We fly mapping surveys for mines, power lines and river authorities. Many sites have no runway and take a whole day to cover. We need a hydrogen-electric survey drone that takes off and lands vertically and cruises on a fixed wing. Our first crews start this season. We expect to change details after their first flights.

Two people bring it by road, set it up within 20 minutes with simple hand tools, and lift it onto its pad. It works outdoors, in light rain too. Hydrogen reaches us at 350 bar. Any release must go outside the aircraft, and a leak must be reported.

It carries our mapping camera, looking straight down: 1.4 kg, 12 V, body 108 × 88 mm, four M4 feet on 140 × 64 mm, and a 64 mm lens that ends 100 mm below the feet. Heavier cameras will follow.

The maker is a small plastics and metal workshop. It cannot laminate, and it makes its own tooling, so hardened moulds are out.

| Target or limit | Value |
|---|---|
| Payload, camera included | 4 kg |
| Flight time on one fill | 5.5 h |
| Cruise speed | about 80 km/h |
| Average power in cruise | 830 W, 48 V system |
| Hover after the hydrogen supply fails | at least 4 min |
| Take-off mass | at most 40 kg |
| Size on the ground | within 5 m span, 2.5 m length |
| Largest packed piece | at most 2.5 m long |
| Turns and gusts | 3 g |
| Touchdown | 2 g |
| Air temperature | 0 to 40 °C |
| Volume | 60 a year |

---

## Two power levels, one aircraft

Cruise needs 830 W for 5.5 h, or 4,565 Wh. A 12 L cylinder at 350 bar holds 275 g of hydrogen, worth 4,600 Wh through a fuel cell.

Hover is another matter. The parts budget is 28.4 kg with the camera. Formed shells add 0.9 kg, and cables and hoses 1.6 kg, so I expect 30.9 kg. The full payload makes it 33.5 kg, or 329 N. Four 737 mm rotors sweep 1.71 m². Ideal power is 329^1.5 / √(2 × 1.225 × 1.71) = 2.9 kW, or about 5.1 kW from the supply at 57% overall.

A fuel cell for all of that would weigh four times the 2.03 kg of a 1,250 W stack. I keep the small stack and add two 12-cell, 6 Ah packs of 1.6 kg each. They also land the aircraft when the hydrogen fails.

## Fixed rotors and a separate pusher

Tilting the lift rotors would save a motor. But their pitch is 241 mm, and at 80 km/h (22.2 m/s) they would have to turn at 5,500 rpm just to keep pace with the air. Their limit is 5,200. So four fixed rotors lift, and a 559 mm pusher of 305 mm pitch drives.

At full payload, with 82% of the supply reaching the shafts, each rotor needs about 5,100 W × 0.82 / 4 / 335 rad/s = 3.1 N·m at 3,200 rpm. Its motor gives 3 N·m continuously and 5.5 at peak, enough for minutes of hover. All 830 W at 6,000 rpm would be 1.3 N·m on the pusher, against 1.5 rated.

The rotors lean 4° inboard. Each then adds 82 N × sin 4° × 0.57 m = 3.3 N·m of yaw, about doubling what its torque gives.

## Balance fixes the pod

Stack, pusher and tail all sit aft. The cylinder therefore lies in the nose, with a pack on each side. Under the wing it would move the centre of mass 4.4 kg × 408 mm / 30.9 kg = 58 mm aft. As laid out, I estimate it 17 mm behind the middle of the rotors. The camera hangs near the spar, so a heavier one hardly shifts it.

A stainless hood on each pack turns a venting cell's flame away from the cylinder.

## Span and tail

The wing has 1.10 m². At 80 km/h and 33.5 kg its lift coefficient is 329 / (302 × 1.10) = 0.99, which is high. A 3.5 m span would multiply induced drag by (4.35 / 3.5)² = 1.54, so I use 4.35 m.

The booms that carry the rotors also carry an inverted V-tail. This leaves the pod's end to the pusher.

## A wing without laminate

Skins are 0.6 mm ASA sheet on poured rigid foam. Skins of 1.3 mm without foam would add 2.2 m² × 0.7 mm × 1.07 g/cm³ = 1.65 kg, while the wing's 20.8 L of foam weighs 0.75 kg.

Stock carbon takes the loads. The centre spar is a 38 mm square tube with 1.5 mm walls. At 3 g the wing carries 897 Pa, and the bending beside the pod is 897 Pa × (0.196 m² × 0.308 m + 0.332 m² × 1.238 m) = 423 N·m, so 423,000 / 2,564 mm³ = 165 MPa. The outer wings slide on 21.9 mm joiners, which see 897 Pa × 0.332 m² × 0.623 m = 185 N·m, so 185,000 / 561 mm³ = 330 MPa. That is the highest stress worked out here, and it needs a proof load.

Each boom is a 25 × 22 mm carbon tube. One rotor at 1.5 times hover thrust gives 123 N × 520 mm / 614 mm³ = 104 MPa at the front yoke. Two aluminium yokes, 166 mm apart, reach up between aluminium ribs in the wing and take one M5 screw each.

## Joints, controls and leads

The crew opens the outer wings (one screw each), the front arms and the tail (thumb screws). Blind-mating connectors close with each of these joints. Two M6 screws and two dowels hold the centre wing to the pod.

Each control surface has its own servo. Arm and horn are both 18 mm, so the surface follows degree for degree. With a hinge coefficient of 0.5, an aileron needs 0.65 m × (0.056 m)² × 302 Pa × 0.5 = 0.3 N·m, against 1.5 rated.

The lift controllers sit in the pod, where the stack's fans draw air over their shared heat sink. Their phase leads run through the wing and booms. Bonded tunnels and conduits keep the foam out of the cable ways.

Motors, propellers, controllers, servos, stack, cylinder, regulator and radio are bought. The relief has its own stainless line and port. Leak sensors sit high behind the stack and beside the regulator, and the shut-off valve closes without power.

## Sixty sets from soft tools

- **Pod, booms and upper wing skins:** vacuum-formed ASA. The pod's flanks lean 7° and the booms' 3°, so they leave the tool.
- **Lower wing and tail skins:** laser-cut sheet, draped hot. The wing's underside is straight behind the first fifth of the chord for this.
- **Frames and trays:** laser-cut birch plywood. The frames are bonded in.
- **End ribs, sockets, ducts and skids:** sintered nylon, which needs no mould and can change between batches.
- **Boom yokes, spar ribs, spigots and motor mounts:** turned or laser-cut aluminium.

## Building and opening it

Frames and ducts go into the lower pod shell, then the upper shell closes it. The fuel cell deck, controllers, camera and avionics drop in before the wing. Packs and cylinder enter by the front hatch. The booms go on before the outer wings, because their screws enter from the ends of the centre wing.

## Check against the brief

| Target | Verdict |
|---|---|
| Payload 4 kg | Met for lift: hover takes 5,100 / 48 = 106 A, so the 200 A limit gives (200 / 106)^(2/3) = about 1.5 times the weight |
| 5.5 h | Missed at full payload, about 5.1 h; 5.5 h takes 12 L × 5.5 / 5.1 = 12.9 L, so I need a 14 L cylinder and a longer nose. The cylinder adds 4.1 kg × 2 / 12 = 0.7 kg, which uses part of the margin, so that time is to be tested. With the 1.4 kg camera 4,600 / 830 = 5.5 h, if cruise holds to 830 W and the packs are recharged on the ground |
| 80 km/h | To be tested; the margin over the stall is thin, so the autopilot starts the lift rotors at a speed above it, set by test |
| 830 W, 48 V | Voltage met; power to be tested with the 1.4 kg camera and the 14 L cylinder. Missed at full payload: 4,600 / 5.1 = 902 W, and up to 902 × (34.2 / 33.5)² = 940 W with that cylinder. Can you accept that with 4 kg aboard? |
| 4 min reserve hover | Met from full packs: 0.8 × 533 Wh / 5.1 kW = 5.0 min. A long take-off hover would leave less than 4 min until they are recharged. So the autopilot breaks off take-off and lands, or turns home if the lift rotors cut in during cruise, when 5,100 × (34.2 / 33.5)^1.5 × 4 / 60 = 351 Wh of the usable 426 Wh are left. Still missed if the supply fails during that landing, or after the rotors cut in again on the way home; hover power is to be measured first, then larger packs sized for both cases |
| 40 kg | Met: 33.5 kg estimated, 34.2 kg with the 14 L cylinder, which leaves 5.8 kg for the growth of the packs |
| 5 × 2.5 m | Met: 4.35 × 2.18 m |
| Packed 2.5 m | Met: 1.89 m long, or 1.96 m once the cylinder grows by 2,000 cm³ / 278 cm² = 7 cm, but 1.83 m wide, as the joiners stay in the centre wing. Does your vehicle take that width? |
| 3 g | To be tested, joiners first |
| 2 g touchdown | To be tested: the rear carries 0.8 × 658 N, so about 530 N if one skid takes it all |
| 0 to 40 °C, rain | To be tested; I estimate 82 °C at the heat sink after five minutes of hover on a 40 °C day |
| Hydrogen release and leaks | Ports and sensors fitted; to be tested |
| Camera | Feet fit on 140 × 64 mm, and the lens ends 178 − 100 − 70.7 = 7 mm above the window; the view through its 64 mm clear width is to be tested. For the heavier cameras I need their sizes |
| Set-up in 20 min | To be tested, with the lift onto the pad: 34.2 / 2 = 17 kg each, before the packs grow |
| 60 a year | No hard moulds; labour to be tested |

Of four further weak spots I accept the last three. The pusher must park level before landing, or its blades strike the ground. They reach 280 mm from a shaft 210 mm up, so it must rise by 70 mm plus a clearance still to be worked out, and the pod's tail with it. The camera comes out only with the wing and the avionics deck off. The packs come out only after the cylinder. A boom comes off only after its outer wing.

The model below has neither the higher shaft nor the 14 L cylinder with its longer nose yet, and its packs are still 6 Ah. I hold its release for these, for the tests that set the autopilot's guards on stall and reserve, and for your answers on cruise power and packed width. Whether your crews can still start this season has to be worked out from these.

design.py (build123d, millimetres) builds the pieces and their assembly, and ends with product, the parts list, where each made piece names the folder of its shop programs. Its other words: bodies: what moves as one, the first standing still; joins: how the copies of a body hold; joints: a tree, each at 0 in the pose drawn; loops: pins that close a linkage; cables: drawn only; order: each copy with the way it comes from, and how far; show: about six seconds of the product at work; yearly: how many are made in a year; spec: the ratings, loads, sizes and flows of such a product; drives: what moves each axis; tools: tool points with their payload; balances: it walks, flies, swims or balances. Part 1 of 5:

FILE: design.py
"""Hydrogen-electric VTOL survey aircraft: x to the right wing, y to the nose, the wing spar at y = 0."""
import functools
import math
from bisect import bisect
from contextlib import contextmanager
from itertools import accumulate

from build123d import *


def sin(degrees):
    return math.sin(math.radians(degrees))


def cos(degrees):
    return math.cos(math.radians(degrees))


def tan(degrees):
    return math.tan(math.radians(degrees))


def angle(rise, run):
    return math.degrees(math.atan2(rise, run))


# Stock and joints
SKIN = 0.6
SHELL = 0.8
POD_WALL = 1.3
PLY, WEB_PLY, THICK_PLY = 3, 4, 6
BOND, LINE = 0.15, 0.1  # glue lines on curved and on flat faces
FREE_SIDE, FREE_BOND = 0.3, 0.19  # room left on the outside of a skin, which no tool forms; the same under a small bonded foot
SEAM = 0.7  # under the hatch and the wing's fairings
RIM = 0.09  # half the glue line between two shells
OVERRUN = 12  # forming tools run on past an open end
ROUTED_R = 3.5  # inside corners of routed openings
LEAD_IN = 1  # chamfer at the mouth of a sintered bore
CLOCK_PIN, CLOCK_HOLE, CLOCK_SINTERED = 3, 3.05, 3.3  # dowels that set bonded round parts to their angle, and their holes
M3_CLEAR, M4_CLEAR, M5_CLEAR, M6_CLEAR = 3.4, 4.5, 5.5, 6.6

# Pod: rows of y, half width, height above and depth below the chine
CHINE_Z = 182
POD_ROWS = ((-890, 54, 82, 26), (-826, 91, 104, 62), (-748, 130, 128, 89), (-690, 152, 141, 101), (-620, 165, 151, 109),
            (-500, 168, 156, 112), (-350, 169, 156, 113), (-100, 171, 155, 115), (200, 172, 157, 117), (350, 170, 147, 117),
            (465, 162, 133, 114), (580, 145, 113, 107), (660, 127, 93, 96), (740, 98, 64, 72), (780, 72, 45, 52))
NOSE_Y, TAIL_CONE_Y = 820, POD_ROWS[0][0]
POD = (POD_ROWS, (2.3, 2.8), 7, NOSE_Y, CHINE_Z)  # rows, fullness above and below, lean of the flanks, nose, chine
DECK_Z = 300  # flat under the wing and the rear hatch
HATCH_Y, HATCH_SLOPE = 128, 5.5
REAR_HATCH_Y, HATCH_TAB, HATCH_TAB_AT = -240, (20, 8, 3), (45, 20)  # front edge; its tabs, and their x and height over the deck
REAR_POST_Y, REAR_POST_H = -616, 34.5
REAR_POST_SHANK, WELL_PAD, WELL_WALL = (9, 24), 48, 1.2  # the post's head bears in a well that is bonded under the rear hatch
HATCH_SEAL = (6, 1)  # sponge tape on the sill, squeezed to the seam's width
GUTTER, GUTTER_DROP, GUTTER_SEAL = (4, 11, 1.2), 2, (6, 2.2)  # under the hatch's rear edge: open channel, whole lip and its wall; its depth; its sponge strip as the hatch squeezes it
FAIRING_JOINT_Y, FAIRING_WALL, FAIRING_LIP = -60, 1.5, 0.7
DECK_OPENING = ((93, -599), (93, -200), (101, -175), (101, 582), (91, 605), (70, 627), (58, 702), (32, 734))  # half width and y
HAND_HOLE = ((-52, 52), (-732, -634))  # under the rear hatch, to the pusher's screws
CHINE_TAPE = (25, 0.4)  # laps the seam between the pod's shells
HATCH_POSTS = ((113, 182), (81, 509))  # x, and distance along the hatch
POST_D, POST_H, POST_HOLE, NUT_PLATE = 14, 14.5, 6.5, (12, 20, 4)  # the hole in the deck stays well clear of the screw
BOW_W, BOW_WEB_Z = 12, 22  # bows under the hatch that hold the posts, and the lower edge of their webs
INLET = ((4.5, 384), (9, 330), (15, 298), (28, 265), (41, 238), (46, 215))  # half width, and distance along the hatch
INLET_FLOOR = (38.5, 27)  # height of the ramp over the sill at its tip and its mouth
BUTTON_Y, BUTTON_Z, BUTTON_D = 114, 341, 12
GNSS_Y, GNSS_Z, GNSS_D, GNSS_SEAT_D, GNSS_HOLE = -349, 341, 54, 62, 10
PORT_AT, PORT_WAY, PORT_D = (145.2, -655, 127.7), (0.85, -0.17, -0.5), 16
PORT_FLANGE_D, PORT_FLANGE_T, BEZEL = 24, 2, (38, 3)  # the raised ring round the purge port
VENT_AT, VENT_WAY = (-60, 715, 108.5), (-0.33, 0.34, -0.88)  # the relief's own port
RELIEF_CAP = (16, 1.5, 4)  # head, its thickness, and the stem that grips the port's bore
PORT_L, PORT_BORE, PORT_THREAD, UNION_L = 16, 8.8, (9.73, 0.907, 10), 20  # G1/8: diameter, pitch, depth; its hose union's height
SKID_X, SKID_W, SKID_R, SKID_WALL = 66, 38, 16, 1.5
SKID = ((-502, 100, 0), (-490, 14, 36), (-230, 0, 600), (-150, 0, 150), (-94, 22, 36), (-70, 100, 0))  # from the side: y, z and the radius at each corner
SKID_FAIRING = ((-496, 100, 0), (-478, 17, 32), (-150, 5.5, 100), (-100, 25, 32), (-78, 100, 0))  # over its outer flank
SKID_FAIRING_W, SKID_FAIRING_R, SKID_FAIRING_WALL = 52, 18, 1.1
SKID_RIBS, SKID_RIB_PITCH, SKID_RIBS_Y = 5, 65, -290  # inside the fairing
FOOT_TOP, FOOT_SOLE, FOOT_H, FOOT_WALL = (505, 672, 46), (508, 606, 36), 95, 1.6
FOOT_FLANGE = 9  # bonded to the belly
BELLY_INLET, INLET_HOOD_Z = ((0, 96), (-35, -10), (35, -10)), 84  # the triangle ahead of the skids; the roof over its base
WINDOW_D, WINDOW_T, WINDOW_LAP, WINDOW_Z = 72, 2, 4, 68.7  # the camera's glass between the skids, bedded in sealant
OUTLET, OUTLET_PITCH, OUTLETS = (72, 8), 12, 7  # louvres under each fan, too narrow for a finger
DRAIN_D, DRAIN_YS = 4.5, (-616, -460, -165, -120, 132.5, 185, 380)  # one in each closed bay

# Frames, trays and equipment in the pod
NECK_FRAME_Y, FRONT_CRADLE_Y, REAR_CRADLE_Y, BAY_FRAME_Y = 646, 526, 226, 136  # rear faces
FRONT_WING_FRAME_Y, REAR_WING_FRAME_Y, SKID_FRAME_Y, STACK_FRAME_Y = 14, -152, -440, -604
CRADLE_TOP_Z, HOSE_X, HOSE_Z, HOSE_HOLE = 225, 98, 112, 18
NECK_HOSE_X, NECK_HOSE_Z = 66, 135
TRAY_Z, TAB_W, CAMERA_TRAY_Z, CAMERA_TRAY_W = 112, 70, 160, 200
STACK_TRAY_W, STACK_TRAY_Y, BRACKET, BRACKET_X, BRACKET_REACH = 176, (-597, -154), 14, 80, 9
SHELF_Z, SHELF_IN, SHELF_TAB = 135, 88, (108, 126)
CYLINDER_D, CYLINDER_L, CYLINDER_Z, DOME, NECK_D, NECK_L = 196, 532, 184, 75, 30, 30  # 12 L cylinder, neck M18 x 1.5
LINER, LINER_LEG, CYLINDER_PAD = 3, (1.5, 4), (40, 2)  # rubber wherever a frame meets the cylinder
CYLINDER_Y = BAY_FRAME_Y + WEB_PLY + CYLINDER_PAD[1]
COUPLING_TURN, OUTLET_AT, RELIEF_AT = 60, (16, 34), (41, 30)  # the regulator's couplings: from upright; along its axis and out from it
DISCONNECT, DISCONNECT_X, DISCONNECT_Z = (22, 11, 22), 80, 258  # XT90 pairs under the hatch, and where they part
BATTERY, BATTERY_X, BATTERY_Y, FUSE = (35, 250, 80), 125.5, 380, (24, 62, 20)
SHIELD_T, SHIELD_R, SHIELD_REACH, BATTERY_PAD = 0.2, 0.5, 28, 4  # a steel hood on each pack, and the felt in it that takes the cells' swelling
BALANCE_SOCKET, BALANCE_X = (20, 7, 14), 55  # beside each disconnect, for charging the pack in place
STRAP_W, STRAP_T, CYLINDER_STRAPS, BATTERY_STRAPS = 20, 1.2, (270, 480), (320, 450)
STACK, STACK_Y, STACK_FEET = (146, 260, 134), -315, (110, 278)
BUFFER, BUFFER_STUD = 15, 10  # waisted rubber buffer 15 x 15 M4
SEAL_T = 22  # soft foam, squeezed by a third between tray and stack
FAN_S, FAN_T, FAN_PITCH, FAN_BORE, FAN_HUB, FAN_FLANGE, FAN_YS = 80, 38, 71.5, 76.4, 35, 4, (-260, -370)
FAN_DUCT, DUCT_WALL, DUCT_FLANGE = (84, 196), 1, 7  # round both fans, from the belly up to the stack's tray
FAN_SEAL_T, FAN_SEAL_GAP, FAN_LEAD_Z = 6, 4, 100  # soft foam, squeezed by a third between duct and tray
MANAGER, MANAGER_Y, MANAGER_HOLES = (140, 105, 45), -535, (120, 85)
CAMERA, CAMERA_Y, CAMERA_FEET, CAMERA_FLANGE, LENS_D, LENS_L = (108, 88, 61), -58, (140, 64), 58, 64, 42
TALL_STANDOFF, TALL_STANDOFFS, AVIONICS_Y, AVIONICS_TRAY = 25, (180, 120), -70, (194, 136)
STANDOFF, BOARD_T = 10, 1.6
POWER_BOARD, POWER_BOARD_HOLES, POWER_BOARD_Y = (150, 110), (140, 100), 78
POWER_PLUGS = {"right battery": (61, -2), "left battery": (-61, -2), "fuel cell": (20, -43), "pusher": (-20, -43), "front left rotor": (-56, -43),
               "rear left rotor": (-40, -43), "rear right rotor": (40, -43), "front right rotor": (56, -43),
               "autopilot": (0, 48), "button": (21, 48), "radio": (-48, 48), "camera": (-28, 48)}
AUTOPILOT, AUTOPILOT_HOLES = (76, 64), (68, 56)
AUTOPILOT_PLUGS = {"power": (0, 27), "air data": (-21, 27), "fuel cell": (21, 27), "radio": (-20, -27), "pusher": (-6, -27), "camera": (6, -27), "GNSS": (20, -27),
                   **{name.format(hand): (side * 33, y) for side, hand in ((1, "right"), (-1, "left"))
                      for name, y in (("{} aileron", 15), ("front {} rotor", 5), ("{} ruddervator", -5), ("rear {} rotor", -15))}}
RADIO, RECEIVER, MODULE_X, MODULE_HOLES = (36, 70, 18), (36, 56, 12), 64, 40
CONTROLLER, CONTROLLER_HOLES = (28, 68, 14), ((10, 26), (-10, -26))
LIFT_CONTROLLER_AT = (36, 27)  # the four lie across the pod under the power board, so far from its middle, with their leads outboard
SINK, SINK_Z, SINK_SCREW_PITCH = (150, 110, 2), 100, (100, 100)  # the base of their heat sink, and its top
SINK_FIN, SINK_FIN_YS, PLENUM = (1.4, 16), (-42, -32, -22, -12, 0, 12, 22, 32, 42), (146, 88)  # its fins hang in the air from the belly's inlet
PUSHER_CONTROLLER_Y, WELL_Z, PUSHER_LEAD_Z = -536, 89.3, 84  # it hangs under the roof of a well in the belly
COOLING_PLATE, FIN_T, FINS = (29, 104, 2), 1.2, ((2, 8.5), (6.1, 8), (13.9, 4.5))  # its plate's base, and x and height of the fins
CONTROLLER_BAY = tuple(size + 1.4 for size in COOLING_PLATE[:2])
SENSOR, LEAK_SENSOR_AT = (22, 18, 9), ((95, 280), (56, 232))  # x and z on the stack frame and on the neck frame

# Pusher
PUSHER_Z, FIREWALL_Y, FIREWALL_D, FIREWALL_T, FIREWALL_PCD = 210, -844, 104, 3, 88
PUSHER_MOTOR = (88, 48, 12)  # diameter, length, boss under the propeller
PUSHER_PCD, PUSHER_SHAFT, PUSHER_HUB = 30, 10, 18
DRIVE_PIN, DRIVE_PIN_AT = (3, 12), 11  # two in the motor's boss turn the propeller
PUSHER_D, PUSHER_PITCH = 559, 305  # 22 x 12 inch
SPINNER_D, SPINNER_L, SPINNER_COLLAR, SPINNER_R, SPINNER_THREAD = 28, 34, 7, 60, 14

# Wing
WING_Z, INCIDENCE, DIHEDRAL = 317, 2, 4
ROOT_CHORD, TIP_CHORD = 318, 152  # inside the skins
CENTRE_X, PANEL, ROOT_BAND = 684, 1412, 22  # half span of the centre wing, length of an outer wing, width of its root rib
SPAR_AT, NOSE_AT, WEDGE_AT, WEDGE = 0.32, 0.2, 0.62, 14  # shares of the chord; angle at the trailing edge
PLUG = 10  # depth of end fittings in the skins
SPAR_TUBE, SPAR_WALL, SPAR_R, SPAR_Z = 38, 1.5, 3, 12.2  # square carbon tube: takes the centre wing's bending and the booms' twist
CAP, WEB_HOLE, WEB_HOLES = (16, 2), 12, range(450, 1051, 150)  # an outer wing's carbon strips; holes that pass the foam through its web
SPAR_BOX, SPAR_FORK, BOX_WALL = 310, 62, 2  # the root rib reaches so far along the spar, and ends in a fork on the web
JOINER_D, JOINER_Z, JOINER_IN, JOINER_LAND, SLEEVE_L = 22, 16.5, 132, 30, 240  # on the line of the spar
LOCK_D, LOCK_Y, LOCK_Z, LOCK_IN, LOCK_OUT, LOCK_SCREW_AT, LOCK_PIN_AT = 10, -110, 9.5, 18, 28, 12, -5
END_RIB, WIRE_Y, WIRE_DUCT, WIRE_DUCT_R = 6, -72, ((-88, -50), (316, 335)), 8  # the cables' way through the centre wing's ribs, in y and z
TUNNEL_LAP = 1.5  # between the ribs a bonded tunnel, so much wider, keeps the foam out of that way
CONDUIT_D, CONDUIT_BORE, CONDUIT_ROOT, CONDUIT_Z, TAIL_CONDUIT_L = 12, 11, (27, -63, 10), 9, 25  # outer wings and tail: its start in the root rib, its height in a servo's box
POUR_HOLES = ((20, 45, SPAR_Z), (10, -34, SPAR_Z), (6, -160, 5))  # diameter, y and z in an end rib, ahead of the spar and behind it
RIB_T, POD_RIB_X, HARD_POINT_YS, HARD_POINT_TAP = 8, 69, (26, -140), (13, 17)  # a rib each side of pod and booms; M5 and its drill
FOAM_ROOM = 0.5  # where the foam rises round a rib or a plug
RIB_LANDS, RIB_DROP = ((-23, 34), (-148, -132)), 3.6  # every rib reaches through the lower skin to close round the spar, and the pod's ribs again aft
BEARER_X, BEARER_T, BEARER_EAR, WING_BOLT_Z, WING_BAR = 50, 12, 10, 288, (130, 8, 20)
DOWEL_SEAT = 5.97  # presses on dowels ISO 2338 6 m6
POD_WIRE_SLOT, BOOM_WIRE_SLOT = (110, 34), (29, 32)
WINGLET_R, WINGLET_CANT, WINGLET_L, WINGLET_WALL = 26, 65, 166, 1.0
WINGLET_BEND = ((0, 0, TIP_CHORD), (22, -2, 149), (44, -7, 143), (WINGLET_CANT, -14, 134))  # angle, shift aft, chord
WINGLET_TIP = (-114, 50)  # shift aft, chord
PITOT_AT, PITOT_D, PITOT_DROP, PITOT_TUBE, PITOT_TIP_L, PITOT_STUB, PITOT_STUB_L = 422, 12, 11, (0, 298), 40, 9.9, 12
PITOT_KEY, PITOT_HOSE_Y = (12, (-36, 18)), -22
PITOT_DRAIN, PITOT_DRAIN_AT, PITOT_HEATER = 1, 8, (9.8, 4, 10)
STATIC_HOLE, STATIC_AT = 1, 60  # four in the probe's tube, behind its front end
SENSOR_BAY_AT, SENSOR_AT = (340, -40), (24, -9)  # the air data sensor's cover in the left wing, and the sensor on it
SENSOR_ROOM, HOSE_WAY = ((-7, 92), (-35.5, 29.5), 20), (8.5, (-32, -11))  # the box over it reaches to the hoses' way in the probe's mount

# Control surfaces, the same on wing and tail
FLAP_L, FLAP_TAIL, FLAP_GAP, BAY_Y = 650, 50, 0.4, 9.5  # length, hinge to trailing edge, end play, edge of the bay
FLAP_R = FLAP_TAIL * sin(WEDGE / 2)
FLAP_TUBE, FLAP_PLUG, HINGE_BLOCK, HINGE_PIN, PEG_Y = 12, 12, 20, 3, -14
HINGE_BORE, HINGE_TAIL = 12.5, -44  # a block's bore is blind, and its tail closes the bay's end against the foam
HORN_T, HORN_L, LINK_T, LINK_PIN = 3, 18, 2, 4
AILERON_AT, RUDDERVATOR_AT = 600, 66
AILERON_LINK, RUDDERVATOR_LINK, AILERON_RANGE, RUDDERVATOR_RANGE = 76, 88, 20, 25
SERVO_T, SERVO_Y, SERVO_X, SERVO_LUGS, SERVO_LUG_X = 15, (-27, 9), (4, 36), (-30.5, 12.5), 20  # 15 mm wing servo
COVER_X, COVER_Y, COVER_T, COVER_SCREWS = (-17, 52), (-39, 21), 1.5, ((-12, 47), (-31, 13))
SERVO_BAY_X, SERVO_BAY_Y, SERVO_ROOM_H = (-7, 42), (-35.5, 17.5), 16.5  # inside a servo's box
SERVO_LEDGE, SERVO_FLOOR, SERVO_WALL, SCREW_BOSS = (8, 1.5), 1.2, 1, (6, 7)  # the box's floor laps the skin round the cover
SERVO_MIDDLE = sum(COVER_Y) / 2
BLISTER, BLISTER_AT = (30, 62, 5), (92, -95)  # on top of each tail panel, over its servo

# Booms: rows of y, half width, height above and depth below the axis of the tube, and the flare into the wing
BOOM_X, BOOM_Z, ROTOR_YS = 650, 288, (546, -593)
BOOM_SECTION, FLARE = (26, 24, 37), 12
BOOM_ROWS = ((-960, 15, 15, 15, 0), (-900, 17, 17, 19, 0), (-820, 21, 21, 28, 0), (-720, 24, 23, 34, 0), (-593, *BOOM_SECTION, 0), (-460, *BOOM_SECTION, 0),
             (-226, 26, 20.3, 37, 0), (-90, *BOOM_SECTION, FLARE), (25, *BOOM_SECTION, FLARE), (70, 30, 27, 38, 8), (102, 35, 32, 38, 0), (130, 37, 28, 38, 0), (156, 33, 25, 38, 0))
ARM_ROWS = (BOOM_ROWS[-1], (185, 28, 24, 37.5, 0), (240, *BOOM_SECTION, 0), (546, *BOOM_SECTION, 0), (620, 24, 22, 35, 0), (655, 19, 17, 28, 0))
FLARED = ((1, 0), (1.01, 0.22), (1.06, 0.45), (1.17, 0.67), (1.35, 0.87), (1.55, 1.04), (1.55, 1.28), (1.15, 1.47), (0.6, 1.52), (0, 1.5))  # the upper flank at full flare, in shares of half width and height
MAIN_BOOM, ARM = ((rows, 2.4, 3, nose, 0) for rows, nose in ((BOOM_ROWS, None), (ARM_ROWS, 678)))
BOOM_END_Y, ARM_JOINT_Y = BOOM_ROWS[0][0], BOOM_ROWS[-1][0]
BOOM_WIRE_Z, BOOM_WIRE_HOLE, BOOM_DRAIN = -23, (26, 14), (3, -72)
END_FORMER_Y, BOOM_FORMER_Y, SADDLE_FORMER_Y, MOTOR_FORMER_YS = -874, -240, -14, (420, -494)  # rear faces
YOKE_D, YOKE_T, YOKE_W, YOKE_H, YOKE_PLAY = 33, 12, 30, 36.5, 0.6  # two on each boom's tube reach up between the wing's ribs
YOKE_SCREW_Z, YOKE_SCREW_L, YOKE_HEAD_HOLE, YOKE_SCREW_WAY = 30, 40, 8.8, 10  # M5, put in from the end of the centre wing
LOCK_BLOCK_Y, LOCK_CLOCK_Y, LOCK_WALL = 34, 41, 1.5  # the arm's socket inside the bulge
LOCK_DISH_D, LOCK_DISH_X = 32, 27  # the dark recess round the arm's knob, and its floor
SPIGOT_END_PLAY = 2  # between the arm's collar and the boom's tube, so that the arm seats on the lock block's face alone
TUBE_D, TUBE_BORE, ARM_TUBE_Y = 25, 22, 590  # carbon tube inside the shells
SPIGOT_IN, SPIGOT_COLLAR, SPIGOT_PIN, SPIGOT_BORE, KNOB_AT = 42, 48, 60, 15, 28
SPIGOT_MOUTH, SPIGOT_MOUTH_AT = 18, 42  # the bore is wider beyond the lock's thread
SPIGOT_CLOCK_AT = 32  # a dowel, from the tube's end
ARM_KNOB_SEAT, TAIL_KNOB_SEAT = 32, 17
MOUNT_D, MOUNT_BORE, MOUNT_Z = 40, 33, (-17, 33)
MOUNT_NOTCH_D, MOUNT_NOTCH_X = 40.5, 1.3  # in each side of a shell: takes the mount leaning either way
CANT = 4  # the rotors lean inboard, so that their thrust yaws the same way as their torque
MOUNT_WIRE_HOLE, MOUNT_WIRES = 8, ((-9.5, 15.5), (0, 18), (9.5, 15.5))  # x and z of a hole for each phase
GROMMET_BORE, GROMMET_L = 6.5, 3
PEDESTAL_D, PEDESTAL_H, PEDESTAL_TOP, PEDESTAL_HOLE, PEDESTAL_SCREW_Z = 45, 12, 4, 14, 29
LIFT_MOTOR, LIFT_PCD = (87, 29, 3), 25  # diameter, height, boss under the propeller
LIFT_D, LIFT_PITCH, LIFT_HUB, HUB_PCD, PROP_PLATE = 737, 241, 12, 20, (30, 3)  # 29 x 9.5 inch
BLADE = ((0.03, 10, 10, 9), (0.13, 17, 19, 7), (0.22, 24, 33, 6), (0.32, 27, 40, 5.5), (0.46, 28, 36, 5), (0.62, 26, 29, 4),
         (0.77, 23, 21, 3), (0.91, 17, 15, 2.2), (1, 10, 10, 1.4))  # share of the radius, lead, trail, thickness
WHIP_Y, WHIP_Z, WHIP_D, WHIP_L, WHIP_STUD = -365, -35, 11, 190, 6.35  # SMA thread 1/4-36
WHIP_SHELF = (12, 20, 2)  # inside the boom

# Tail
TAIL_Y, TAIL_CHORD, TAIL_ANGLE = -1026, 200, 36.5
TAIL_HALF, TAIL_NOSE, TAIL_BLEND = 11, 44, 5  # half thickness, length of the nose, half length of the blend
TAIL_SKIN_AT = (30, 2 * RUDDERVATOR_AT + FLAP_L - 30)
TAIL_APEX = BOOM_X / cos(TAIL_ANGLE)
TAIL_SPAR_D, TAIL_SPAR_Y, TAIL_SPAR_AT = 16, -26, (18, 764)
SOCKET_D, SOCKET_END_Y = 30, -1262
APEX_SCREW_YS, APEX_SCREW_AT, APEX_SEAT, TONGUE = (-22, -119), 782, 8.5, (768, 18, -5, 3)  # tongue: start, width, from z, to z

# Blind-mating connectors at the field joints
CONNECTOR_L, CONNECTOR_NOSE, CONNECTOR_KEY = 12, 6, (19, 16, 8)  # body, nose, and the nose's two widths and height
CONNECTOR_RIM, CONNECTOR_FLANGE = 1.5, 1.2  # width and thickness of the flange that takes the mating force
WING_CONNECTOR = (0.8, -65, 11)  # in the outer wing's frame
TAIL_CONNECTOR_Y, TAIL_CONNECTOR_NOSE = BOOM_END_Y - SPIGOT_COLLAR - SPIGOT_PIN - CONNECTOR_FLANGE, 8  # concentric contacts, which mate at any angle

# Frames of reference
WING = Pos(0, 0, WING_Z) * Rot(INCIDENCE, 0, 0)
OUTER = WING * Pos(CENTRE_X, 0, 0) * Rot(0, -DIHEDRAL, 0)
BOOM = Pos(BOOM_X, 0, BOOM_Z)
SKID_SLANT = Rot(40, 0, 0)  # skids and their fairings are drawn as they lie in the printer, from corner to corner
UPRIGHT = Rot(0, 90, 0)  # a boom's shells are drawn lying on their seam, with the keel toward x
TAIL = Pos(-BOOM_X, TAIL_Y, BOOM_Z) * Rot(0, -TAIL_ANGLE, 0)  # the left panel
HATCH = Pos(0, HATCH_Y, DECK_Z) * Rot(-HATCH_SLOPE, 0, 0)
TRAIL_Y = -(1 - SPAR_AT) * ROOT_CHORD
SWEEP = angle((1 - SPAR_AT) * (ROOT_CHORD - TIP_CHORD), PANEL)
CREST = tan(WEDGE - INCIDENCE) * (1 - WEDGE_AT + (WEDGE_AT - SPAR_AT) / 2)  # top of the section, as a share of the chord
FLOOR_Z = WING_Z + TRAIL_Y * sin(INCIDENCE)  # inside of the centre wing's flat bottom
HARD_POINT_Z = FLOOR_Z - RIB_DROP
FLOOR = Pos(0, TRAIL_Y, 0) * Rot(0, 0, SWEEP) * Rot(-angle(tan(INCIDENCE), cos(SWEEP)), 0, 0) * Rot(0, 0, -SWEEP) * Pos(0, -TRAIL_Y, 0)  # the same in an outer wing
AILERON = Pos(AILERON_AT, TRAIL_Y + AILERON_AT * tan(SWEEP), 0) * Rot(0, 0, SWEEP) * Rot(WEDGE / 2 - angle(tan(INCIDENCE), cos(SWEEP)), 0, 0) * Pos(0, FLAP_TAIL, 0)
RUDDERVATOR = Pos(RUDDERVATOR_AT, FLAP_TAIL - TAIL_CHORD, 0)


def servo_seat(link, depth, tilt):
    """Seen from a hinge: the inside of the cover under the servo's shaft."""
    return Rot(tilt, 0, 0) * Pos(HORN_T / 2, math.sqrt(link**2 - (depth - SERVO_T / 2) ** 2), -depth)


AILERON_SERVO = servo_seat(AILERON_LINK, FLAP_R - LINE, -WEDGE / 2)
RUDDERVATOR_SERVO = servo_seat(RUDDERVATOR_LINK, TAIL_HALF - LINE, 0)
SENSOR_BAY = FLOOR * Pos(*SENSOR_BAY_AT, LINE)

ALONG_SPAN = Plane((0, 0, 0), (0, 1, 0), (1, 0, 0)).location  # own z along the span, own y up
LOW, HIGH = (Align.CENTER, Align.CENTER, Align.MIN), (Align.CENTER, Align.CENTER, Align.MAX)
UP, DOWN, FORE, AFT, OUTBOARD, INBOARD = (Vector(way) for way in ((0, 0, 1), (0, 0, -1), (0, 1, 0), (0, -1, 0), (1, 0, 0), (-1, 0, 0)))
ADD, CUT, KEEP = Mode.ADD, Mode.SUBTRACT, Mode.INTERSECT


# ---------------------------------------------------------------- features

def block(xs, ys, zs, mode=ADD):
    add(Solid.make_box(*(abs(b - a) for a, b in (xs, ys, zs)), Plane((min(xs), min(ys), min(zs)))), mode=mode)


def rod(d, start, end, mode=ADD):
    way = Vector(end) - Vector(start)
    add(Solid.make_cylinder(d / 2, way.length, Plane(start, z_dir=way)), mode=mode)


def lead_in(d, mouth, way):
    """Chamfers the mouth of a bore that runs from there along way."""
    add(Solid.make_cone(d / 2 + 2 * LEAD_IN, d / 2 - LEAD_IN, 3 * LEAD_IN, Plane(Vector(mouth) - Vector(way) * LEAD_IN, z_dir=way)), mode=CUT)


def about(width, middle=0):
    return middle - width / 2, middle + width / 2


def corners(size, y=0):
    return [(a * size[0] / 2, y + b * size[1] / 2) for a in (1, -1) for b in (1, -1)]


def circle_of(d, count=4, start=45):
    return [(d / 2 * cos(start + 360 * k / count), d / 2 * sin(start + 360 * k / count)) for k in range(count)]


def across(y):
    """A sketch plane across the aircraft, with x to the right and z up; it extrudes aft."""
    return Plane.XZ.offset(-y)


def rounded(xs, ys, radius):
    with BuildSketch() as face:
        with Locations((sum(xs) / 2, sum(ys) / 2)):
            RectangleRounded(abs(xs[1] - xs[0]), abs(ys[1] - ys[0]), radius)
    return face.sketch


def routed(points, radius=ROUTED_R):
    with BuildSketch() as face:
        Polygon(*points, align=None)
        fillet(face.vertices(), radius)
    return face.sketch


def symmetric(half):
    return [*half, *((-x, y) for x, y in half[::-1])]


def route(outlines):
    """Cuts openings along z through a shell."""
    for outline in outlines:
        extrude(outline, amount=400, both=True, mode=CUT)


def disc(d, x, y):
    return Pos(x, y) * Face(Wire.make_circle(d / 2))


def mirrored(part):
    with BuildPart() as other:
        add(part.mirror(Plane.YZ))
    return other.part


def tube(d, bore, length):
    with BuildPart() as piece:
        with BuildSketch():
            Circle(d / 2)
            Circle(bore / 2, mode=CUT)
        extrude(amount=length)
    return piece.part


def turned(outline):
    with BuildPart() as piece:
        with BuildSketch(Plane.XZ):
            Polygon(*outline, align=None)
        revolve(axis=Axis.Z)
    return piece.part


# ---------------------------------------------------------------- pod and boom bodies

def even(rows, count):
    """Rows at even steps, on curves that pass through the given ones and never overshoot them."""
    steps = [math.hypot(b[0] - a[0], 3 * max(abs(v - u) for u, v in zip(a[1:], b[1:]))) for a, b in zip(rows, rows[1:])]
    rates = [[(v - u) / h for u, v in zip(a, b)] for a, b, h in zip(rows, rows[1:], steps)]
    slopes = [rates[0], *([2 * p * q / (p + q) if p * q > 0 else 0 for p, q in zip(a, b)] for a, b in zip(rates, rates[1:])), rates[-1]]
    out = []
    for i in range(count):
        s, k = i * sum(steps) / (count - 1), 0
        while k < len(steps) - 1 and s > steps[k]:
            s, k = s - steps[k], k + 1
        t, h = s / steps[k], steps[k]
        out.append([(1 + 2 * t) * (1 - t) ** 2 * a + t * (1 - t) ** 2 * h * p + t * t * (3 - 2 * t) * b + t * t * (t - 1) * h * q
                    for a, b, p, q in zip(rows[k], rows[k + 1], slopes[k], slopes[k + 1])])
    return out


def arch(y, half, high, n, lean):
    """Thirteen evenly spaced points of half a section, from the right chine over the crown to the left."""
    turns = [k * 0.5 for k in range(361)]
    rise = [abs(sin(t)) ** (2 / n) if 0 < t < 180 else 0 for t in turns]
    fine = [((half - tan(lean) * abs(high) * r) * math.copysign(abs(cos(t)) ** (2 / n), cos(t)), high * r) for t, r in zip(turns, rise)]
    run = [0, *accumulate(math.dist(a, b) for a, b in zip(fine, fine[1:]))]
    spots = [(bisect(run, s := run[-1] * k / 12) - 1, s) for k in range(1, 12)]
    between = [[a + (b - a) * (s - run[i]) / (run[i + 1] - run[i]) for a, b in zip(fine[i], fine[i + 1])] for i, s in spots]
    return [Vector(x, y, z) for x, z in (fine[0], *between, fine[-1])]


def flank(y, half, up, down, flare, n, lean):
    """The points of one side of a boom's section, from the keel to the crown."""
    quarter = [(c / (r := (c**n + s**n) ** (1 / n)), s / r) for c, s in ((cos(10 * k), sin(10 * k)) for k in range(10))]
    upper = [[a + (b - a) * flare / FLARE for a, b in zip(plain, flared)] for plain, flared in zip(quarter, FLARED)]
    return [Vector(way * (height - tan(lean) * abs(half) * wide) * high, y, half * wide)
            for way, height, shares in ((1, down, quarter[:0:-1]), (-1, up, upper)) for wide, high in shares]


@functools.cache
def arches(form, side, inset):
    """The curves of one half of a body, moved inward square to its skin."""
    rows, fullness, lean, nose, chine = form
    onward = lambda a, b: tuple(u + (u - v) * OVERRUN / abs(a[0] - b[0]) for u, v in zip(a, b))
    if nose:
        reach = (nose - rows[-1][0]) / 0.4
        front = [(nose - reach * (1 - math.sqrt(1 - (0.8 * f) ** 2)), *(v * f for v in rows[-1][1:])) for f in (0.85, 0.7, 0.5, 0.3, 0.15)]
    else:
        front = [onward(rows[-1], rows[-2])]
    stations = even([onward(rows[0], rows[1]), *rows, *front], 90 if form is MAIN_BOOM else 36)
    if form is POD:
        grid = [arch(y, half, up if side > 0 else -down, fullness[side < 0], lean) for y, half, up, down in stations]
    else:
        grid = [flank(y, side * half, *more, fullness, lean) for y, half, *more in stations]
    curves, last = [], len(grid[0]) - 1
    for i, row in enumerate(grid):
        before, after, points = grid[max(i - 1, 0)], grid[min(i + 1, len(grid) - 1)], []
        for k, point in enumerate(row):
            over = row[k + 1] - row[k - 1] if 0 < k < last else Vector(0, 0, side if k == 0 else -side)
            point = point - (after[k] - before[k]).cross(over).normalized() * (side * inset)
            y = row[0].Y - (inset if nose and i else 0) if i in (0, len(grid) - 1) else point.Y
            points.append(Vector(point.X, y, point.Z + chine))
        ways = [Vector(-tan(lean), 0, way * side).normalized() * (b - a).length for way, (a, b) in ((1, points[:2]), (-1, points[-2:]))]
        curves.append(Edge.make_spline(points, ways, parameters=list(range(last + 1)), scale=False))
    return curves


@functools.cache
def hull(form, side, inset=0.0, skirt=0.0):
    """The upper (1) or lower (-1) half of a body, or all of it (0). A skirt carries a half on past the chine."""
    if not side:
        return Solid.make_loft([Wire(pair) for pair in zip(arches(form, 1, inset), arches(form, -1, inset))])
    past = Vector(0, 0, -side * skirt)
    base = lambda a, b: Wire.make_polygon([a, a + past, b + past, b] if skirt else [a, b], close=False).edges()
    return Solid.make_loft([Wire([curve, *base(curve @ 1, curve @ 0)]) for curve in arches(form, side, inset)])


def hull_section(form, ys, inset):
    """The smaller of the sections at the two faces of a frame, as a flat face with z as its y."""
    sides = []
    for y in ys:
        points = []
        for side in (1, -1):
            skin = max(hull(form, side, inset).faces(), key=lambda face: face.bounding_box().size.Z * face.bounding_box().size.Y)
            curve = max(skin.intersect(Face.make_rect(2000, 2000, across(y))).edges(), key=lambda edge: edge.length)
            half = [((curve @ (k / 24)).X, (curve @ (k / 24)).Z) for k in range(25)]
            points.append(half if half[0][0] > 0 else half[::-1])
        upper, lower = points
        sides.append(Face(Wire([Edge.make_spline([Vector(p) for p in half]) for half in (upper, [upper[-1], *lower[-2:0:-1], upper[0]])])))
    return min(sides, key=lambda face: face.area)


@functools.cache
def above_decks(inset=0.0):
    """What the wing's seat and the hatches' sills take off the top of the pod."""
    z, rear, front = DECK_Z - inset, TAIL_CONE_Y, HATCH_Y - inset * tan(HATCH_SLOPE / 2)
    outline = [(rear, z + 100), (rear, z), (front, z), (front + 800, z - 800 * tan(HATCH_SLOPE)), (front + 800, z + 100)]
    return Solid.extrude(Face(Wire.make_polygon([(-200, *p) for p in outline])), (400, 0, 0))


def shell(form, side, wall, rear, front=900, less=None):
    """Half a formed body between two stations."""
    chine = form[4]
    with BuildPart() as half:
        add(hull(form, side))
        block(about(400), (rear, front), (chine + side * RIM, chine + side * 300), KEEP)
        room = hull(form, side, wall)
        if less:
            add(less(0), mode=CUT)
            room = room.cut(less(wall))
        add(room, mode=CUT)
    return half.part


# ---------------------------------------------------------------- wing and tail sections

def upper_height(x):
    if x <= SPAR_AT:
        return CREST * sin(90 * (x / SPAR_AT) ** 0.55)
    return CREST - tan(WEDGE - INCIDENCE) * (x - SPAR_AT) ** 2 / (2 * (WEDGE_AT - SPAR_AT)) if x < WEDGE_AT else (1 - x) * tan(WEDGE - INCIDENCE)


def lower_height(x):
    return (1 - x) * tan(INCIDENCE) * math.sqrt(1 - max(1 - x / NOSE_AT, 0) ** 2)


TAIL_KNEE = TAIL_CHORD - TAIL_HALF / tan(WEDGE / 2)


def tail_height(x):
    aft = x * TAIL_CHORD
    if aft > TAIL_KNEE + TAIL_BLEND:
        return (1 - x) * tan(WEDGE / 2)
    blend = tan(WEDGE / 2) * max(aft - TAIL_KNEE + TAIL_BLEND, 0) ** 2 / (4 * TAIL_BLEND)
    return (TAIL_HALF * math.sqrt(1 - max(1 - aft / TAIL_NOSE, 0) ** 2) - blend) / TAIL_CHORD


FLAP_CHORD = FLAP_R + FLAP_TAIL
FLAP_NOSE = FLAP_R / FLAP_CHORD


def flap_height(x):
    return math.sqrt(x * (2 * FLAP_NOSE - x)) if x < FLAP_NOSE * (1 + sin(WEDGE / 2)) else (1 - x) * tan(WEDGE / 2)


# One side of a section: its height, the share of the chord ahead of y = 0, and its runs (2 stations: a line, 3: an arc, more: a spline)
QUARTER = [1 - cos(10 * k) for k in range(10)]
BLEND = [(TAIL_KNEE + k * TAIL_BLEND) / TAIL_CHORD for k in (-1, 0, 1)]
UPPER = (upper_height, SPAR_AT, ([SPAR_AT * q for q in QUARTER] + [SPAR_AT + (WEDGE_AT - SPAR_AT) * k / 5 for k in range(1, 6)], [WEDGE_AT, 1]))
LOWER = (lower_height, SPAR_AT, ([NOSE_AT * q for q in QUARTER], [NOSE_AT, 1]))
FIN = (tail_height, 0, ([TAIL_NOSE / TAIL_CHORD * q for q in QUARTER], [TAIL_NOSE / TAIL_CHORD, BLEND[0]], BLEND, [BLEND[2], 1]))
FLAP = (flap_height, FLAP_NOSE, ([0, FLAP_NOSE / 2, FLAP_NOSE * (1 + sin(WEDGE / 2))], [FLAP_NOSE * (1 + sin(WEDGE / 2)), 1]))
WING_FOIL, TAIL_FOIL, FLAP_FOIL = (UPPER, LOWER), (FIN, FIN), (FLAP, FLAP)


def chord_at(span):
    return ROOT_CHORD + (TIP_CHORD - ROOT_CHORD) * span / PANEL


def curve(foil, side, x, chord, grow=0.0, cut=0.0):
    """One side of a section at x, from its nose aft: the inside of the skin, moved out by grow and ended cut short of the tail."""
    height, ahead, runs = foil[side < 0]

    def point(share):
        out = Vector(0, height(share) - height(share - 1e-6), 1e-6).normalized() if share else Vector(0, 1, 0)
        return Vector(x, chord * (ahead - share) + grow * out.Y, side * (chord * height(share) + grow * out.Z))

    edges = []
    for run in runs:
        points = [point(min(share, 1 - cut / chord)) for share in run]
        if len(run) > 3:
            steps = [math.dist((a, height(a)), (b, height(b))) for a, b in zip(run, run[1:])]
            edges.append(Edge.make_spline(points, parameters=[0, *accumulate(steps)]))
        else:
            edges.append(Edge.make_line(*points) if len(run) == 2 else Edge.make_three_point_arc(*points))
    if grow > 0 and not cut:
        tail = Vector(x, chord * (ahead - 1), 0)
        edges.append(Edge.make_three_point_arc(point(1), tail + Vector(0, -cos(45), side * sin(45)) * grow, tail - Vector(0, grow, 0)))
    return edges


def section(foil, x, chord, grow=0.0, cut=0.0):
    upper, lower = (curve(foil, side, x, chord, grow, cut) for side in (1, -1))
    return Wire([*upper, *([Edge.make_line(upper[-1] @ 1, lower[-1] @ 1)] if cut else []), *lower])


def open_section(foil, side, x, chord, grow, skirt, radius=0.0):
    """One side of a section, closed by a skirt past the chord; a radius leads from the trailing edge into the skirt."""
    edges = curve(foil, side, x, chord, grow)
    if radius:
        edges.append(Edge.make_tangent_arc(edges[-1] @ 1, edges[-1] % 1, edges[-1] @ 1 + Vector(0, -0.75, -side * 0.85) * radius))
    a, b = edges[-1] @ 1, edges[0] @ 0
    return Wire([*edges, *Wire.make_polygon([a, (x, a.Y, -side * skirt), (x, b.Y, -side * skirt), b], close=False).edges()])


def between(first, second):
    """The straight solid between two outlines; a prism where they are alike."""
    if abs(first.length - second.length) < 1e-6:
        return Solid.extrude(Face(first), second.bounding_box().center() - first.bounding_box().center())
    return Solid.make_loft([first, second], ruled=True)


def panel(foil, xs, chords, grow, cut=0.0):
    return between(*(section(foil, x, chord, grow, cut) for x, chord in zip(xs, chords)))


def skin(foil, side, xs, chords, wall=SKIN):
    """A formed skin closes round its trailing edge; one that is cut in the flat ends square there."""
    ends = []
    for x, chord in zip(xs, chords):
        inner = curve(foil, side, x, chord)
        outer = curve(foil, side, x, chord, wall)[:None if foil[side < 0] in (UPPER, FLAP) else len(inner)]
        ends.append(Wire([*outer, Edge.make_line(outer[-1] @ 1, inner[-1] @ 1), *inner, Edge.make_line(inner[0] @ 0, outer[0] @ 0)]))
    with BuildPart() as sheet:
        add(between(*ends))
        split(bisect_by=Plane.XY.offset(side * RIM), keep=Keep.TOP if side > 0 else Keep.BOTTOM)
    return sheet.part


def in_plan(frame):
    """A frame laid flat, for what the router cuts along z."""
    plane = Plane(frame)
    return Pos(plane.origin.X, plane.origin.Y) * Rot(0, 0, angle(plane.x_dir.Y, plane.x_dir.X))


def bay_outline(hinge):
    return in_plan(hinge) * rounded((-1.5, FLAP_L + 1.5), (-FLAP_TAIL - 9, BAY_Y), ROUTED_R)


def servo_outlines(seat):
    return [in_plan(seat) * rounded(*((low - 0.3, high + 0.3) for low, high in (COVER_X, COVER_Y)), 4.3)]


# ---------------------------------------------------------------- pod

def belly_inlet(grow=0.0):
    outline = routed(BELLY_INLET, 2.1).wire()
    return Face(outline.offset_2d(grow) if grow else outline)


def controller_bay(grow=0.0):
    return rounded(about(CONTROLLER_BAY[0] + 2 * grow), about(CONTROLLER_BAY[1] + 2 * grow, PUSHER_CONTROLLER_Y), 2.1 + grow)


def belly_outlines():
    louvres = [rounded(about(OUTLET[0]), about(OUTLET[1], y + (k - (OUTLETS - 1) / 2) * OUTLET_PITCH), 3.2) for y in FAN_YS for k in range(OUTLETS)]
    return [belly_inlet(), disc(WINDOW_D - 2 * WINDOW_LAP, 0, CAMERA_Y), controller_bay(), *louvres, *(disc(DRAIN_D, 0, y) for y in DRAIN_YS)]


PORTS = ((Vector(PORT_AT), Vector(PORT_WAY).normalized()), (Vector(VENT_AT), Vector(VENT_WAY).normalized()))


def make_pod_lower_shell():
    with BuildPart() as pod:
        add(shell(POD, -1, POD_WALL, TAIL_CONE_Y))
        route(belly_outlines())
        for at, way in PORTS:
            rod(PORT_D + 0.1, at - way * 10, at + way * 10, CUT)
    return pod.part


def make_right_chine_tape():
    width, thickness = CHINE_TAPE
    faces = [zip(arches(POD, 1, inset), arches(POD, -1, inset)) for inset in (POD_WALL + BOND, POD_WALL + BOND + thickness)]
    sections = []
    for outer, inner in zip(*faces):
        y = (outer[0] @ 0).Y
        if FIREWALL_Y + 18 < y < POD_ROWS[-1][0] + 15:
            sides = [[upper @ (width / 2 / upper.length), upper @ 0, lower @ (width / 2 / lower.length)] for upper, lower in (outer, inner)]
            sections.append(Wire.make_polygon([(point.X, y, point.Z) for point in sides[0] + sides[1][::-1]]))
    with BuildPart() as tape:
        add(Solid.make_loft(sections, ruled=True))
    return tape.part


def make_left_chine_tape():
    return mirrored(make_right_chine_tape())


def deck_outlines():
    return [routed(symmetric(DECK_OPENING), 12), rounded(*HAND_HOLE, 12)]


POSTS = [(side * x, along) for x, along in HATCH_POSTS for side in (1, -1)]


def make_pod_upper_shell():
    with BuildPart() as pod:
        add(shell(POD, 1, POD_WALL, TAIL_CONE_Y, less=above_decks))
        route(deck_outlines())
        with Locations(*[HATCH * Pos(x, along) for x, along in POSTS], Pos(0, REAR_POST_Y, DECK_Z)):
            Cylinder(POST_HOLE / 2, 8, mode=CUT)
    return pod.part


def hatch_outlines():
    return [routed(symmetric(INLET[::-1]), 2.5), *(disc(POST_D + 0.2, x, along) for x, along in POSTS)]


def under_hatch(inset):
    return hull(POD, 1, inset).transform_shape(Matrix(HATCH.inverse().wrapped.Transformation()))


def make_hatch():
    with BuildPart() as hatch:
        add(under_hatch(0))
        block(about(400), (0.4, 800), (SEAM, 100), KEEP)
        add(under_hatch(POD_WALL), mode=CUT)
        route(hatch_outlines())
    return hatch.part


def under_rim(ys, insets, sill):
    """An arch under the hatch, between two stations and two depths below its outside."""
    with BuildPart() as band:
        add(under_hatch(insets[0]))
        block(about(400), ys, (sill, 100), KEEP)
        add(under_hatch(insets[1]), mode=CUT)
    return band.part


def make_gutter_seal():
    (width, thickness), floor = GUTTER_SEAL, POD_WALL + GUTTER_DROP - LINE / 2
    return under_rim((GUTTER[0], GUTTER[0] + width), (floor - thickness, floor), HATCH_SEAL[1] + LINE)


def make_hatch_seal():
    """It starts ahead of the gutter, which drains outward behind its ends."""
    width, thickness = HATCH_SEAL
    sill = under_hatch(0).intersect(Pos(0, GUTTER[0] + 400, SEAM) * Face.make_rect(400, 800)).face()
    rim = Wire(sill.edges().filter_by(GeomType.LINE, reverse=True))
    places = [(rim @ (k / 60), (rim % (k / 60)).cross(Vector(0, 0, math.copysign(1, -(rim @ 0).X)))) for k in range(61)]
    sides = [[point + way * inward for point, way in places] for inward in (0, width)]
    arcs = [Edge.make_three_point_arc(*side[k:k + 3]) for side in sides for k in range(0, 60, 2)]
    outline = Face(Wire([*arcs, *(Edge.make_line(sides[0][end], sides[1][end]) for end in (0, -1))]))
    with BuildPart() as tape:
        extrude(Pos(0, 0, -SEAM) * outline, amount=thickness, dir=(0, 0, 1))
    return tape.part


def post_bow(x, along):
    """A band under the hatch, with a well for each of two posts."""
    wells = lambda d, mode: [rod(d, (side * x, along, SEAM), (side * x, along, 100), mode) for side in (1, -1)]
    with BuildPart() as bow:
        block(about(2 * x), about(BOW_W, along), (SEAM, 100))
        add(under_hatch(POD_WALL + BOND + 1.2), mode=CUT)
        block(about(2 * x), about(1.2, along), (BOW_WEB_Z, 100))
        wells(POST_D + 8, ADD)
        add(under_hatch(POD_WALL + BOND), mode=KEEP)
        wells(POST_D + 0.2, CUT)
    return bow.part


def make_baffle_bow():
    """Its web stands behind the inlet's throat: rain strikes it and runs down to the belly's drains."""
    return post_bow(*HATCH_POSTS[0])


def make_nose_bow():
    return post_bow(*HATCH_POSTS[1])


def make_inlet_duct():
    tip, mouth = INLET[0][1], INLET[-1][1]
    ramp = Pos(0, mouth, INLET_FLOOR[1]) * Rot(angle(INLET_FLOOR[0] - INLET_FLOOR[1], tip - mouth), 0, 0)
    with BuildPart() as duct:
        with BuildSketch():
            Polygon(*symmetric([(INLET[-1][0] + 4, mouth - 8), *((x + 4, y) for x, y in INLET[:0:-1]), (INLET[0][0] + 4, tip + 5)]), align=None)
        extrude(amount=60)
        split(bisect_by=Plane(ramp * Pos(0, 0, -1.5)), keep=Keep.TOP)
        add(under_hatch(POD_WALL + BOND), mode=KEEP)
        with BuildPart(mode=CUT):  # the throat, open at its rear under the hatch
            with BuildSketch():
                Polygon(*symmetric([(INLET[-1][0], mouth - 10), *INLET[::-1]]), align=None)
            extrude(amount=60)
            split(bisect_by=Plane(ramp), keep=Keep.TOP)
    return duct.part


def rear_hatch_outlines():
    return [disc(GNSS_HOLE, 0, GNSS_Y), disc(POST_D + 0.2, 0, REAR_POST_Y)]


def make_rear_hatch():
    with BuildPart() as hatch:
        add(hull(POD, 1))
        block(about(400), (TAIL_CONE_Y, REAR_HATCH_Y - 0.4), (DECK_Z + SEAM, 400), KEEP)
        add(hull(POD, 1, POD_WALL), mode=CUT)
        route(rear_hatch_outlines())
    return hatch.part

def hatch_tabs(play=0.0):
    """Two tabs of the rear hatch, or the slots that take them in the wing's fairing."""
    (width, length, height), (x, z) = HATCH_TAB, HATCH_TAB_AT
    for side in (1, -1):
        block(about(width + 2 * play, side * x), (REAR_HATCH_Y - 1, REAR_HATCH_Y + length), about(height + 2 * play, DECK_Z + z), CUT if play else ADD)


def make_hatch_bow():
    front = REAR_HATCH_Y - 0.4
    with BuildPart() as bow:
        add(hull(POD, 1, POD_WALL + BOND))
        block(about(400), (front - 12, front), (DECK_Z + LINE, 400), KEEP)
        with BuildPart(mode=CUT):  # leaves a web and a flange to bond
            add(hull(POD, 1, POD_WALL + 1.7))
            block(about(400), (front - 13, front - 2), (0, 400), KEEP)
        hatch_tabs()
    return bow.part


def post(height, shank=()):
    r, bore = POST_D / 2, M4_CLEAR / 2
    foot = [(shank[0] / 2, 0), (shank[0] / 2, shank[1]), (r, shank[1])] if shank else [(r, 0)]
    return turned([(bore, 0), *foot, (r, height - 1), (r - 1, height), (bore, height)])


def make_hatch_post():
    return post(POST_H)


def make_rear_hatch_post():
    return post(REAR_POST_H, REAR_POST_SHANK)


def make_post_well():
    """The post's head holds it down, and its pad and gussets hold the rear hatch."""
    (shank, length), on_axis = REAR_POST_SHANK, lambda z: (0, REAR_POST_Y, DECK_Z + z)
    shoulder = length - LINE
    with BuildPart() as well:
        rod(WELL_PAD, on_axis(length), on_axis(50))
        add(hull(POD, 1, POD_WALL + BOND + WELL_WALL), mode=CUT)
        rod(shank + 3, on_axis(SEAM), on_axis(length))
        rod(POST_D + 4, on_axis(length - 4), on_axis(50))
        with BuildSketch(Plane(on_axis(0), (1, 0, 0), (0, -1, 0)), Plane(on_axis(0), (0, 1, 0), (1, 0, 0))):
            Polygon(*symmetric([(shank / 2, 4), (WELL_PAD / 2 - 2, length + 3), (WELL_PAD / 2 - 2, 50)]), align=None)
        extrude(amount=WELL_WALL / 2, both=True)
        add(hull(POD, 1, POD_WALL + BOND), mode=KEEP)
        rod(shank + 0.2, on_axis(0), on_axis(50), CUT)
        rod(POST_D + 0.2, on_axis(shoulder), on_axis(50), CUT)
    return well.part


def make_nut_plate():
    with BuildPart() as plate:
        extrude(rounded(about(NUT_PLATE[0]), about(NUT_PLATE[1]), 3), amount=NUT_PLATE[2])
        Cylinder(2, 10, mode=CUT)  # M4
    return plate.part


def make_nose_foot():
    ends = lambda wall: [Pos(0, 0, z) * rounded(about(w - 2 * wall), (a + wall, b - wall), 14 - wall) for (a, b, w), z in ((FOOT_SOLE, 2 * wall), (FOOT_TOP, FOOT_H + wall))]
    with BuildPart() as piece:
        loft(ends(0))
        fillet(piece.edges().group_by(Axis.Z)[0], 5)
        with BuildPart(mode=CUT):  # the room, up to the flange
            loft(ends(FOOT_WALL))
            add(hull(POD, -1, -BOND - 1.5), mode=CUT)
        loft(ends(FOOT_FLANGE), mode=CUT)
        add(hull(POD, -1, -BOND), mode=CUT)
    return piece.part


def runner(profile, width, radius, inset=0.0):
    """A side view drawn out to its width about the right skid's middle, and rounded along both flanks."""
    with BuildPart() as body:
        with BuildSketch(Plane.YZ.offset(SKID_X)) as side:
            Polygon(*(corner[:2] for corner in profile), align=None)
            for y, z, r in profile[1:-1]:
                fillet(side.vertices().sort_by_distance((y, z, 0))[0], r)
            offset(amount=-inset, kind=Kind.INTERSECTION)
        extrude(amount=width / 2 - inset, both=True)
        top = body.faces().sort_by(Axis.Z)[-1]
        fillet([edge for face in body.faces().filter_by(Axis.X) for edge in face.edges() if edge not in top.edges()], radius - inset)
    return body.part


def slanted(part):
    with BuildPart() as piece:
        add(SKID_SLANT * part)
    return piece.part


def make_right_skid():
    with BuildPart() as skid:
        add(runner(SKID, SKID_W, SKID_R))
        with BuildPart(mode=CUT):  # the room, up to the flange
            add(runner(SKID, SKID_W, SKID_R, SKID_WALL))
            add(hull(POD, -1, -BOND - SKID_WALL), mode=CUT)
        add(runner(SKID, SKID_W, SKID_R, FOOT_FLANGE), mode=CUT)
        add(hull(POD, -1, -BOND), mode=CUT)
    return slanted(skid.part)


def make_right_skid_fairing():
    """Braces the skid's outer flank against the belly, and leaves its sole bare."""
    with BuildPart() as fairing:
        add(runner(SKID_FAIRING, SKID_FAIRING_W, SKID_FAIRING_R))
        with BuildPart(mode=CUT):  # the room, up to the flange
            add(runner(SKID_FAIRING, SKID_FAIRING_W, SKID_FAIRING_R, SKID_FAIRING_WALL))
            add(hull(POD, -1, -BOND - SKID_WALL), mode=CUT)
            with Locations((SKID_X, SKID_RIBS_Y)), GridLocations(0, SKID_RIB_PITCH, 1, SKID_RIBS):
                Box(2 * SKID_FAIRING_W, SKID_FAIRING_WALL, 300, mode=CUT)
        split(bisect_by=Plane.YZ.offset(SKID_X), keep=Keep.TOP)
        add(runner(SKID, SKID_W, SKID_R, -BOND), mode=CUT)
        add(hull(POD, -1, -BOND), mode=CUT)
    return slanted(fairing.part)


def make_left_skid_fairing():
    return mirrored(make_right_skid_fairing())


def make_left_skid():
    return mirrored(make_right_skid())


def make_purge_port():
    r, rim, bore, (thread, _, depth) = PORT_D / 2, PORT_FLANGE_D / 2, PORT_BORE / 2, PORT_THREAD
    return turned([(bore, depth - PORT_L), (thread / 2, depth - PORT_L), (thread / 2, -PORT_L), (r - 0.5, -PORT_L), (r, 0.5 - PORT_L), (r, 0), (rim, 0),
                   (rim, PORT_FLANGE_T - 0.8), (rim - 0.8, PORT_FLANGE_T), (bore, PORT_FLANGE_T)])


def collar(at, way):
    """Gives a port a seat inside the thin shell."""
    with BuildPart() as piece:
        rod(PORT_D + 12, at - way * 9, at)
        add(hull(POD, -1, POD_WALL + BOND), mode=KEEP)
        rod(PORT_D + 0.2, at - way * 9, at, CUT)
    return piece.part


def make_port_collar():
    return collar(*PORTS[0])


def make_vent_collar():
    return collar(*PORTS[1])


def make_port_bezel():
    (d, height), bore = BEZEL, PORT_FLANGE_D / 2 + 0.3
    with BuildPart() as bezel:
        with Locations(facing(*PORTS[0])):
            add(turned([(bore, -6), (d / 2, -6), (d / 2, 0), (d / 2 - height, height), (bore, height)]))
        add(hull(POD, -1, -FREE_BOND), mode=CUT)
    return bezel.part


def make_antenna_seat():
    with BuildPart() as seat:
        rod(GNSS_SEAT_D, (0, GNSS_Y, GNSS_Z - 15), (0, GNSS_Y, GNSS_Z))
        rod(GNSS_HOLE, (0, GNSS_Y, GNSS_Z - 20), (0, GNSS_Y, GNSS_Z + 1), CUT)
        add(hull(POD, 1, -FREE_BOND), mode=CUT)
    return seat.part


def frame(y, thickness, top, openings, gap=BOND):
    """A pod frame from y forward, up to the height top."""
    with BuildPart() as piece:
        with BuildSketch(across(y + thickness)):
            outline = hull_section(POD, (y, y + thickness), POD_WALL + gap)
            add(outline)
            with Locations(*[(x, CHINE_Z) for x in about(outline.bounding_box().size.X)]):
                Rectangle(7, CHINE_TAPE[0] + 1, mode=CUT)  # passes the chine's tape
            with Locations((0, top)):
                Rectangle(400, 300, align=(Align.CENTER, Align.MIN), mode=CUT)
            add(openings, mode=CUT)
        extrude(amount=thickness)
    return piece.part


def slot(xs, z, height=PLY + 0.2):
    return Face(Wire.make_polygon([(xs[0] - 0.1, z - 0.1), (xs[1] + 0.1, z - 0.1), (xs[1] + 0.1, z - 0.1 + height), (xs[0] - 0.1, z - 0.1 + height)]))


def hose_holes():
    return [disc(HOSE_HOLE, side * HOSE_X, HOSE_Z) for side in (1, -1)]


def saddle(d):
    return rounded(about(d + 0.1), (CYLINDER_Z - d / 2 - 0.05, CYLINDER_Z + 3 * d), d / 2 + 0.049)


def make_neck_frame():
    sill = DECK_Z - POD_WALL - LINE - (NECK_FRAME_Y + WEB_PLY - HATCH_Y) * tan(HATCH_SLOPE)
    windows = [rounded((side * 40, side * 100), (156, 208), 16) for side in (1, -1)]
    return frame(NECK_FRAME_Y, WEB_PLY, sill, [saddle(NECK_D + 2 * LINER), *windows, *(disc(HOSE_HOLE, side * NECK_HOSE_X, NECK_HOSE_Z) for side in (1, -1))])


def cradle(y, more=(), gap=BOND):
    slots = [slot(SHELF_TAB, SHELF_Z), slot((-SHELF_TAB[1], -SHELF_TAB[0]), SHELF_Z)]
    return frame(y, WEB_PLY, CRADLE_TOP_Z, [saddle(CYLINDER_D + 2 * LINER), *hose_holes(), *slots, *more], gap)


def make_front_cradle():
    """The pod narrows past its square edge, which opens the glue line aft: so its front corner all but touches the shells."""
    return cradle(FRONT_CRADLE_Y, gap=BOND / 3)


def make_rear_cradle():
    return cradle(REAR_CRADLE_Y, [rounded(about(26, side * (BATTERY_X + 8)), (160, 205), 10) for side in (1, -1)])


def make_bay_frame():
    """Two ears carry the batteries' disconnects and balance sockets."""
    windows = [rounded((side * 40, side * 140), (132, 208), 16) for side in (1, -1)]
    gaps = [rounded(xs, (CRADLE_TOP_Z, 400), 8) for xs in ((-300, -DISCONNECT_X - 16), about(2 * BALANCE_X - BALANCE_SOCKET[0] - 2), (DISCONNECT_X + 16, 300))]
    return frame(BAY_FRAME_Y, WEB_PLY, DISCONNECT_Z, [*hose_holes(), *windows, *gaps])


def wing_frame(y, more=()):
    windows = [rounded(about(256), (175, 266), 34), rounded(about(150), (125, 150), 10)]
    holes = [disc(M6_CLEAR, side * BEARER_X, WING_BOLT_Z) for side in (1, -1)]
    return frame(y, THICK_PLY, DECK_Z - POD_WALL - BOND, [*hose_holes(), *windows, *holes, slot(about(TAB_W), CAMERA_TRAY_Z, 0.75 * THICK_PLY), *more])


def make_front_wing_frame():
    """It arches over the belly's duct."""
    return wing_frame(FRONT_WING_FRAME_Y, [rounded(about(2 * BELLY_INLET[-1][0] + 4), (0, INLET_HOOD_Z + 4), 12)])


def make_rear_wing_frame():
    return wing_frame(REAR_WING_FRAME_Y)


def make_skid_frame():
    """Backs the rear of the skids and props the stack's tray."""
    return frame(SKID_FRAME_Y, THICK_PLY, TRAY_Z, [*hose_holes(), rounded(about(2 * BRACKET_X - BRACKET - 6), (92, 140), 6)])


def make_tray_bracket():
    r = BRACKET / 2
    with BuildPart() as bracket:
        with BuildSketch(Plane.YZ):
            Polygon((-r, 0), (-r, -10), (BRACKET_REACH - LINE, -20), (BRACKET_REACH - LINE, 0), align=None)
        extrude(amount=r, both=True)
        Cylinder(2.5, 8, align=HIGH, mode=CUT)  # M4 insert
    return bracket.part


def pusher_lead_way():
    return rounded(about(18), about(10, PUSHER_LEAD_Z), 4)


def make_stack_frame():
    return frame(STACK_FRAME_Y, WEB_PLY, DECK_Z - POD_WALL - BOND, [rounded(about(280), (122, 264), 55), pusher_lead_way()])


def holes(d, places):
    return [disc(d, *place) for place in places]
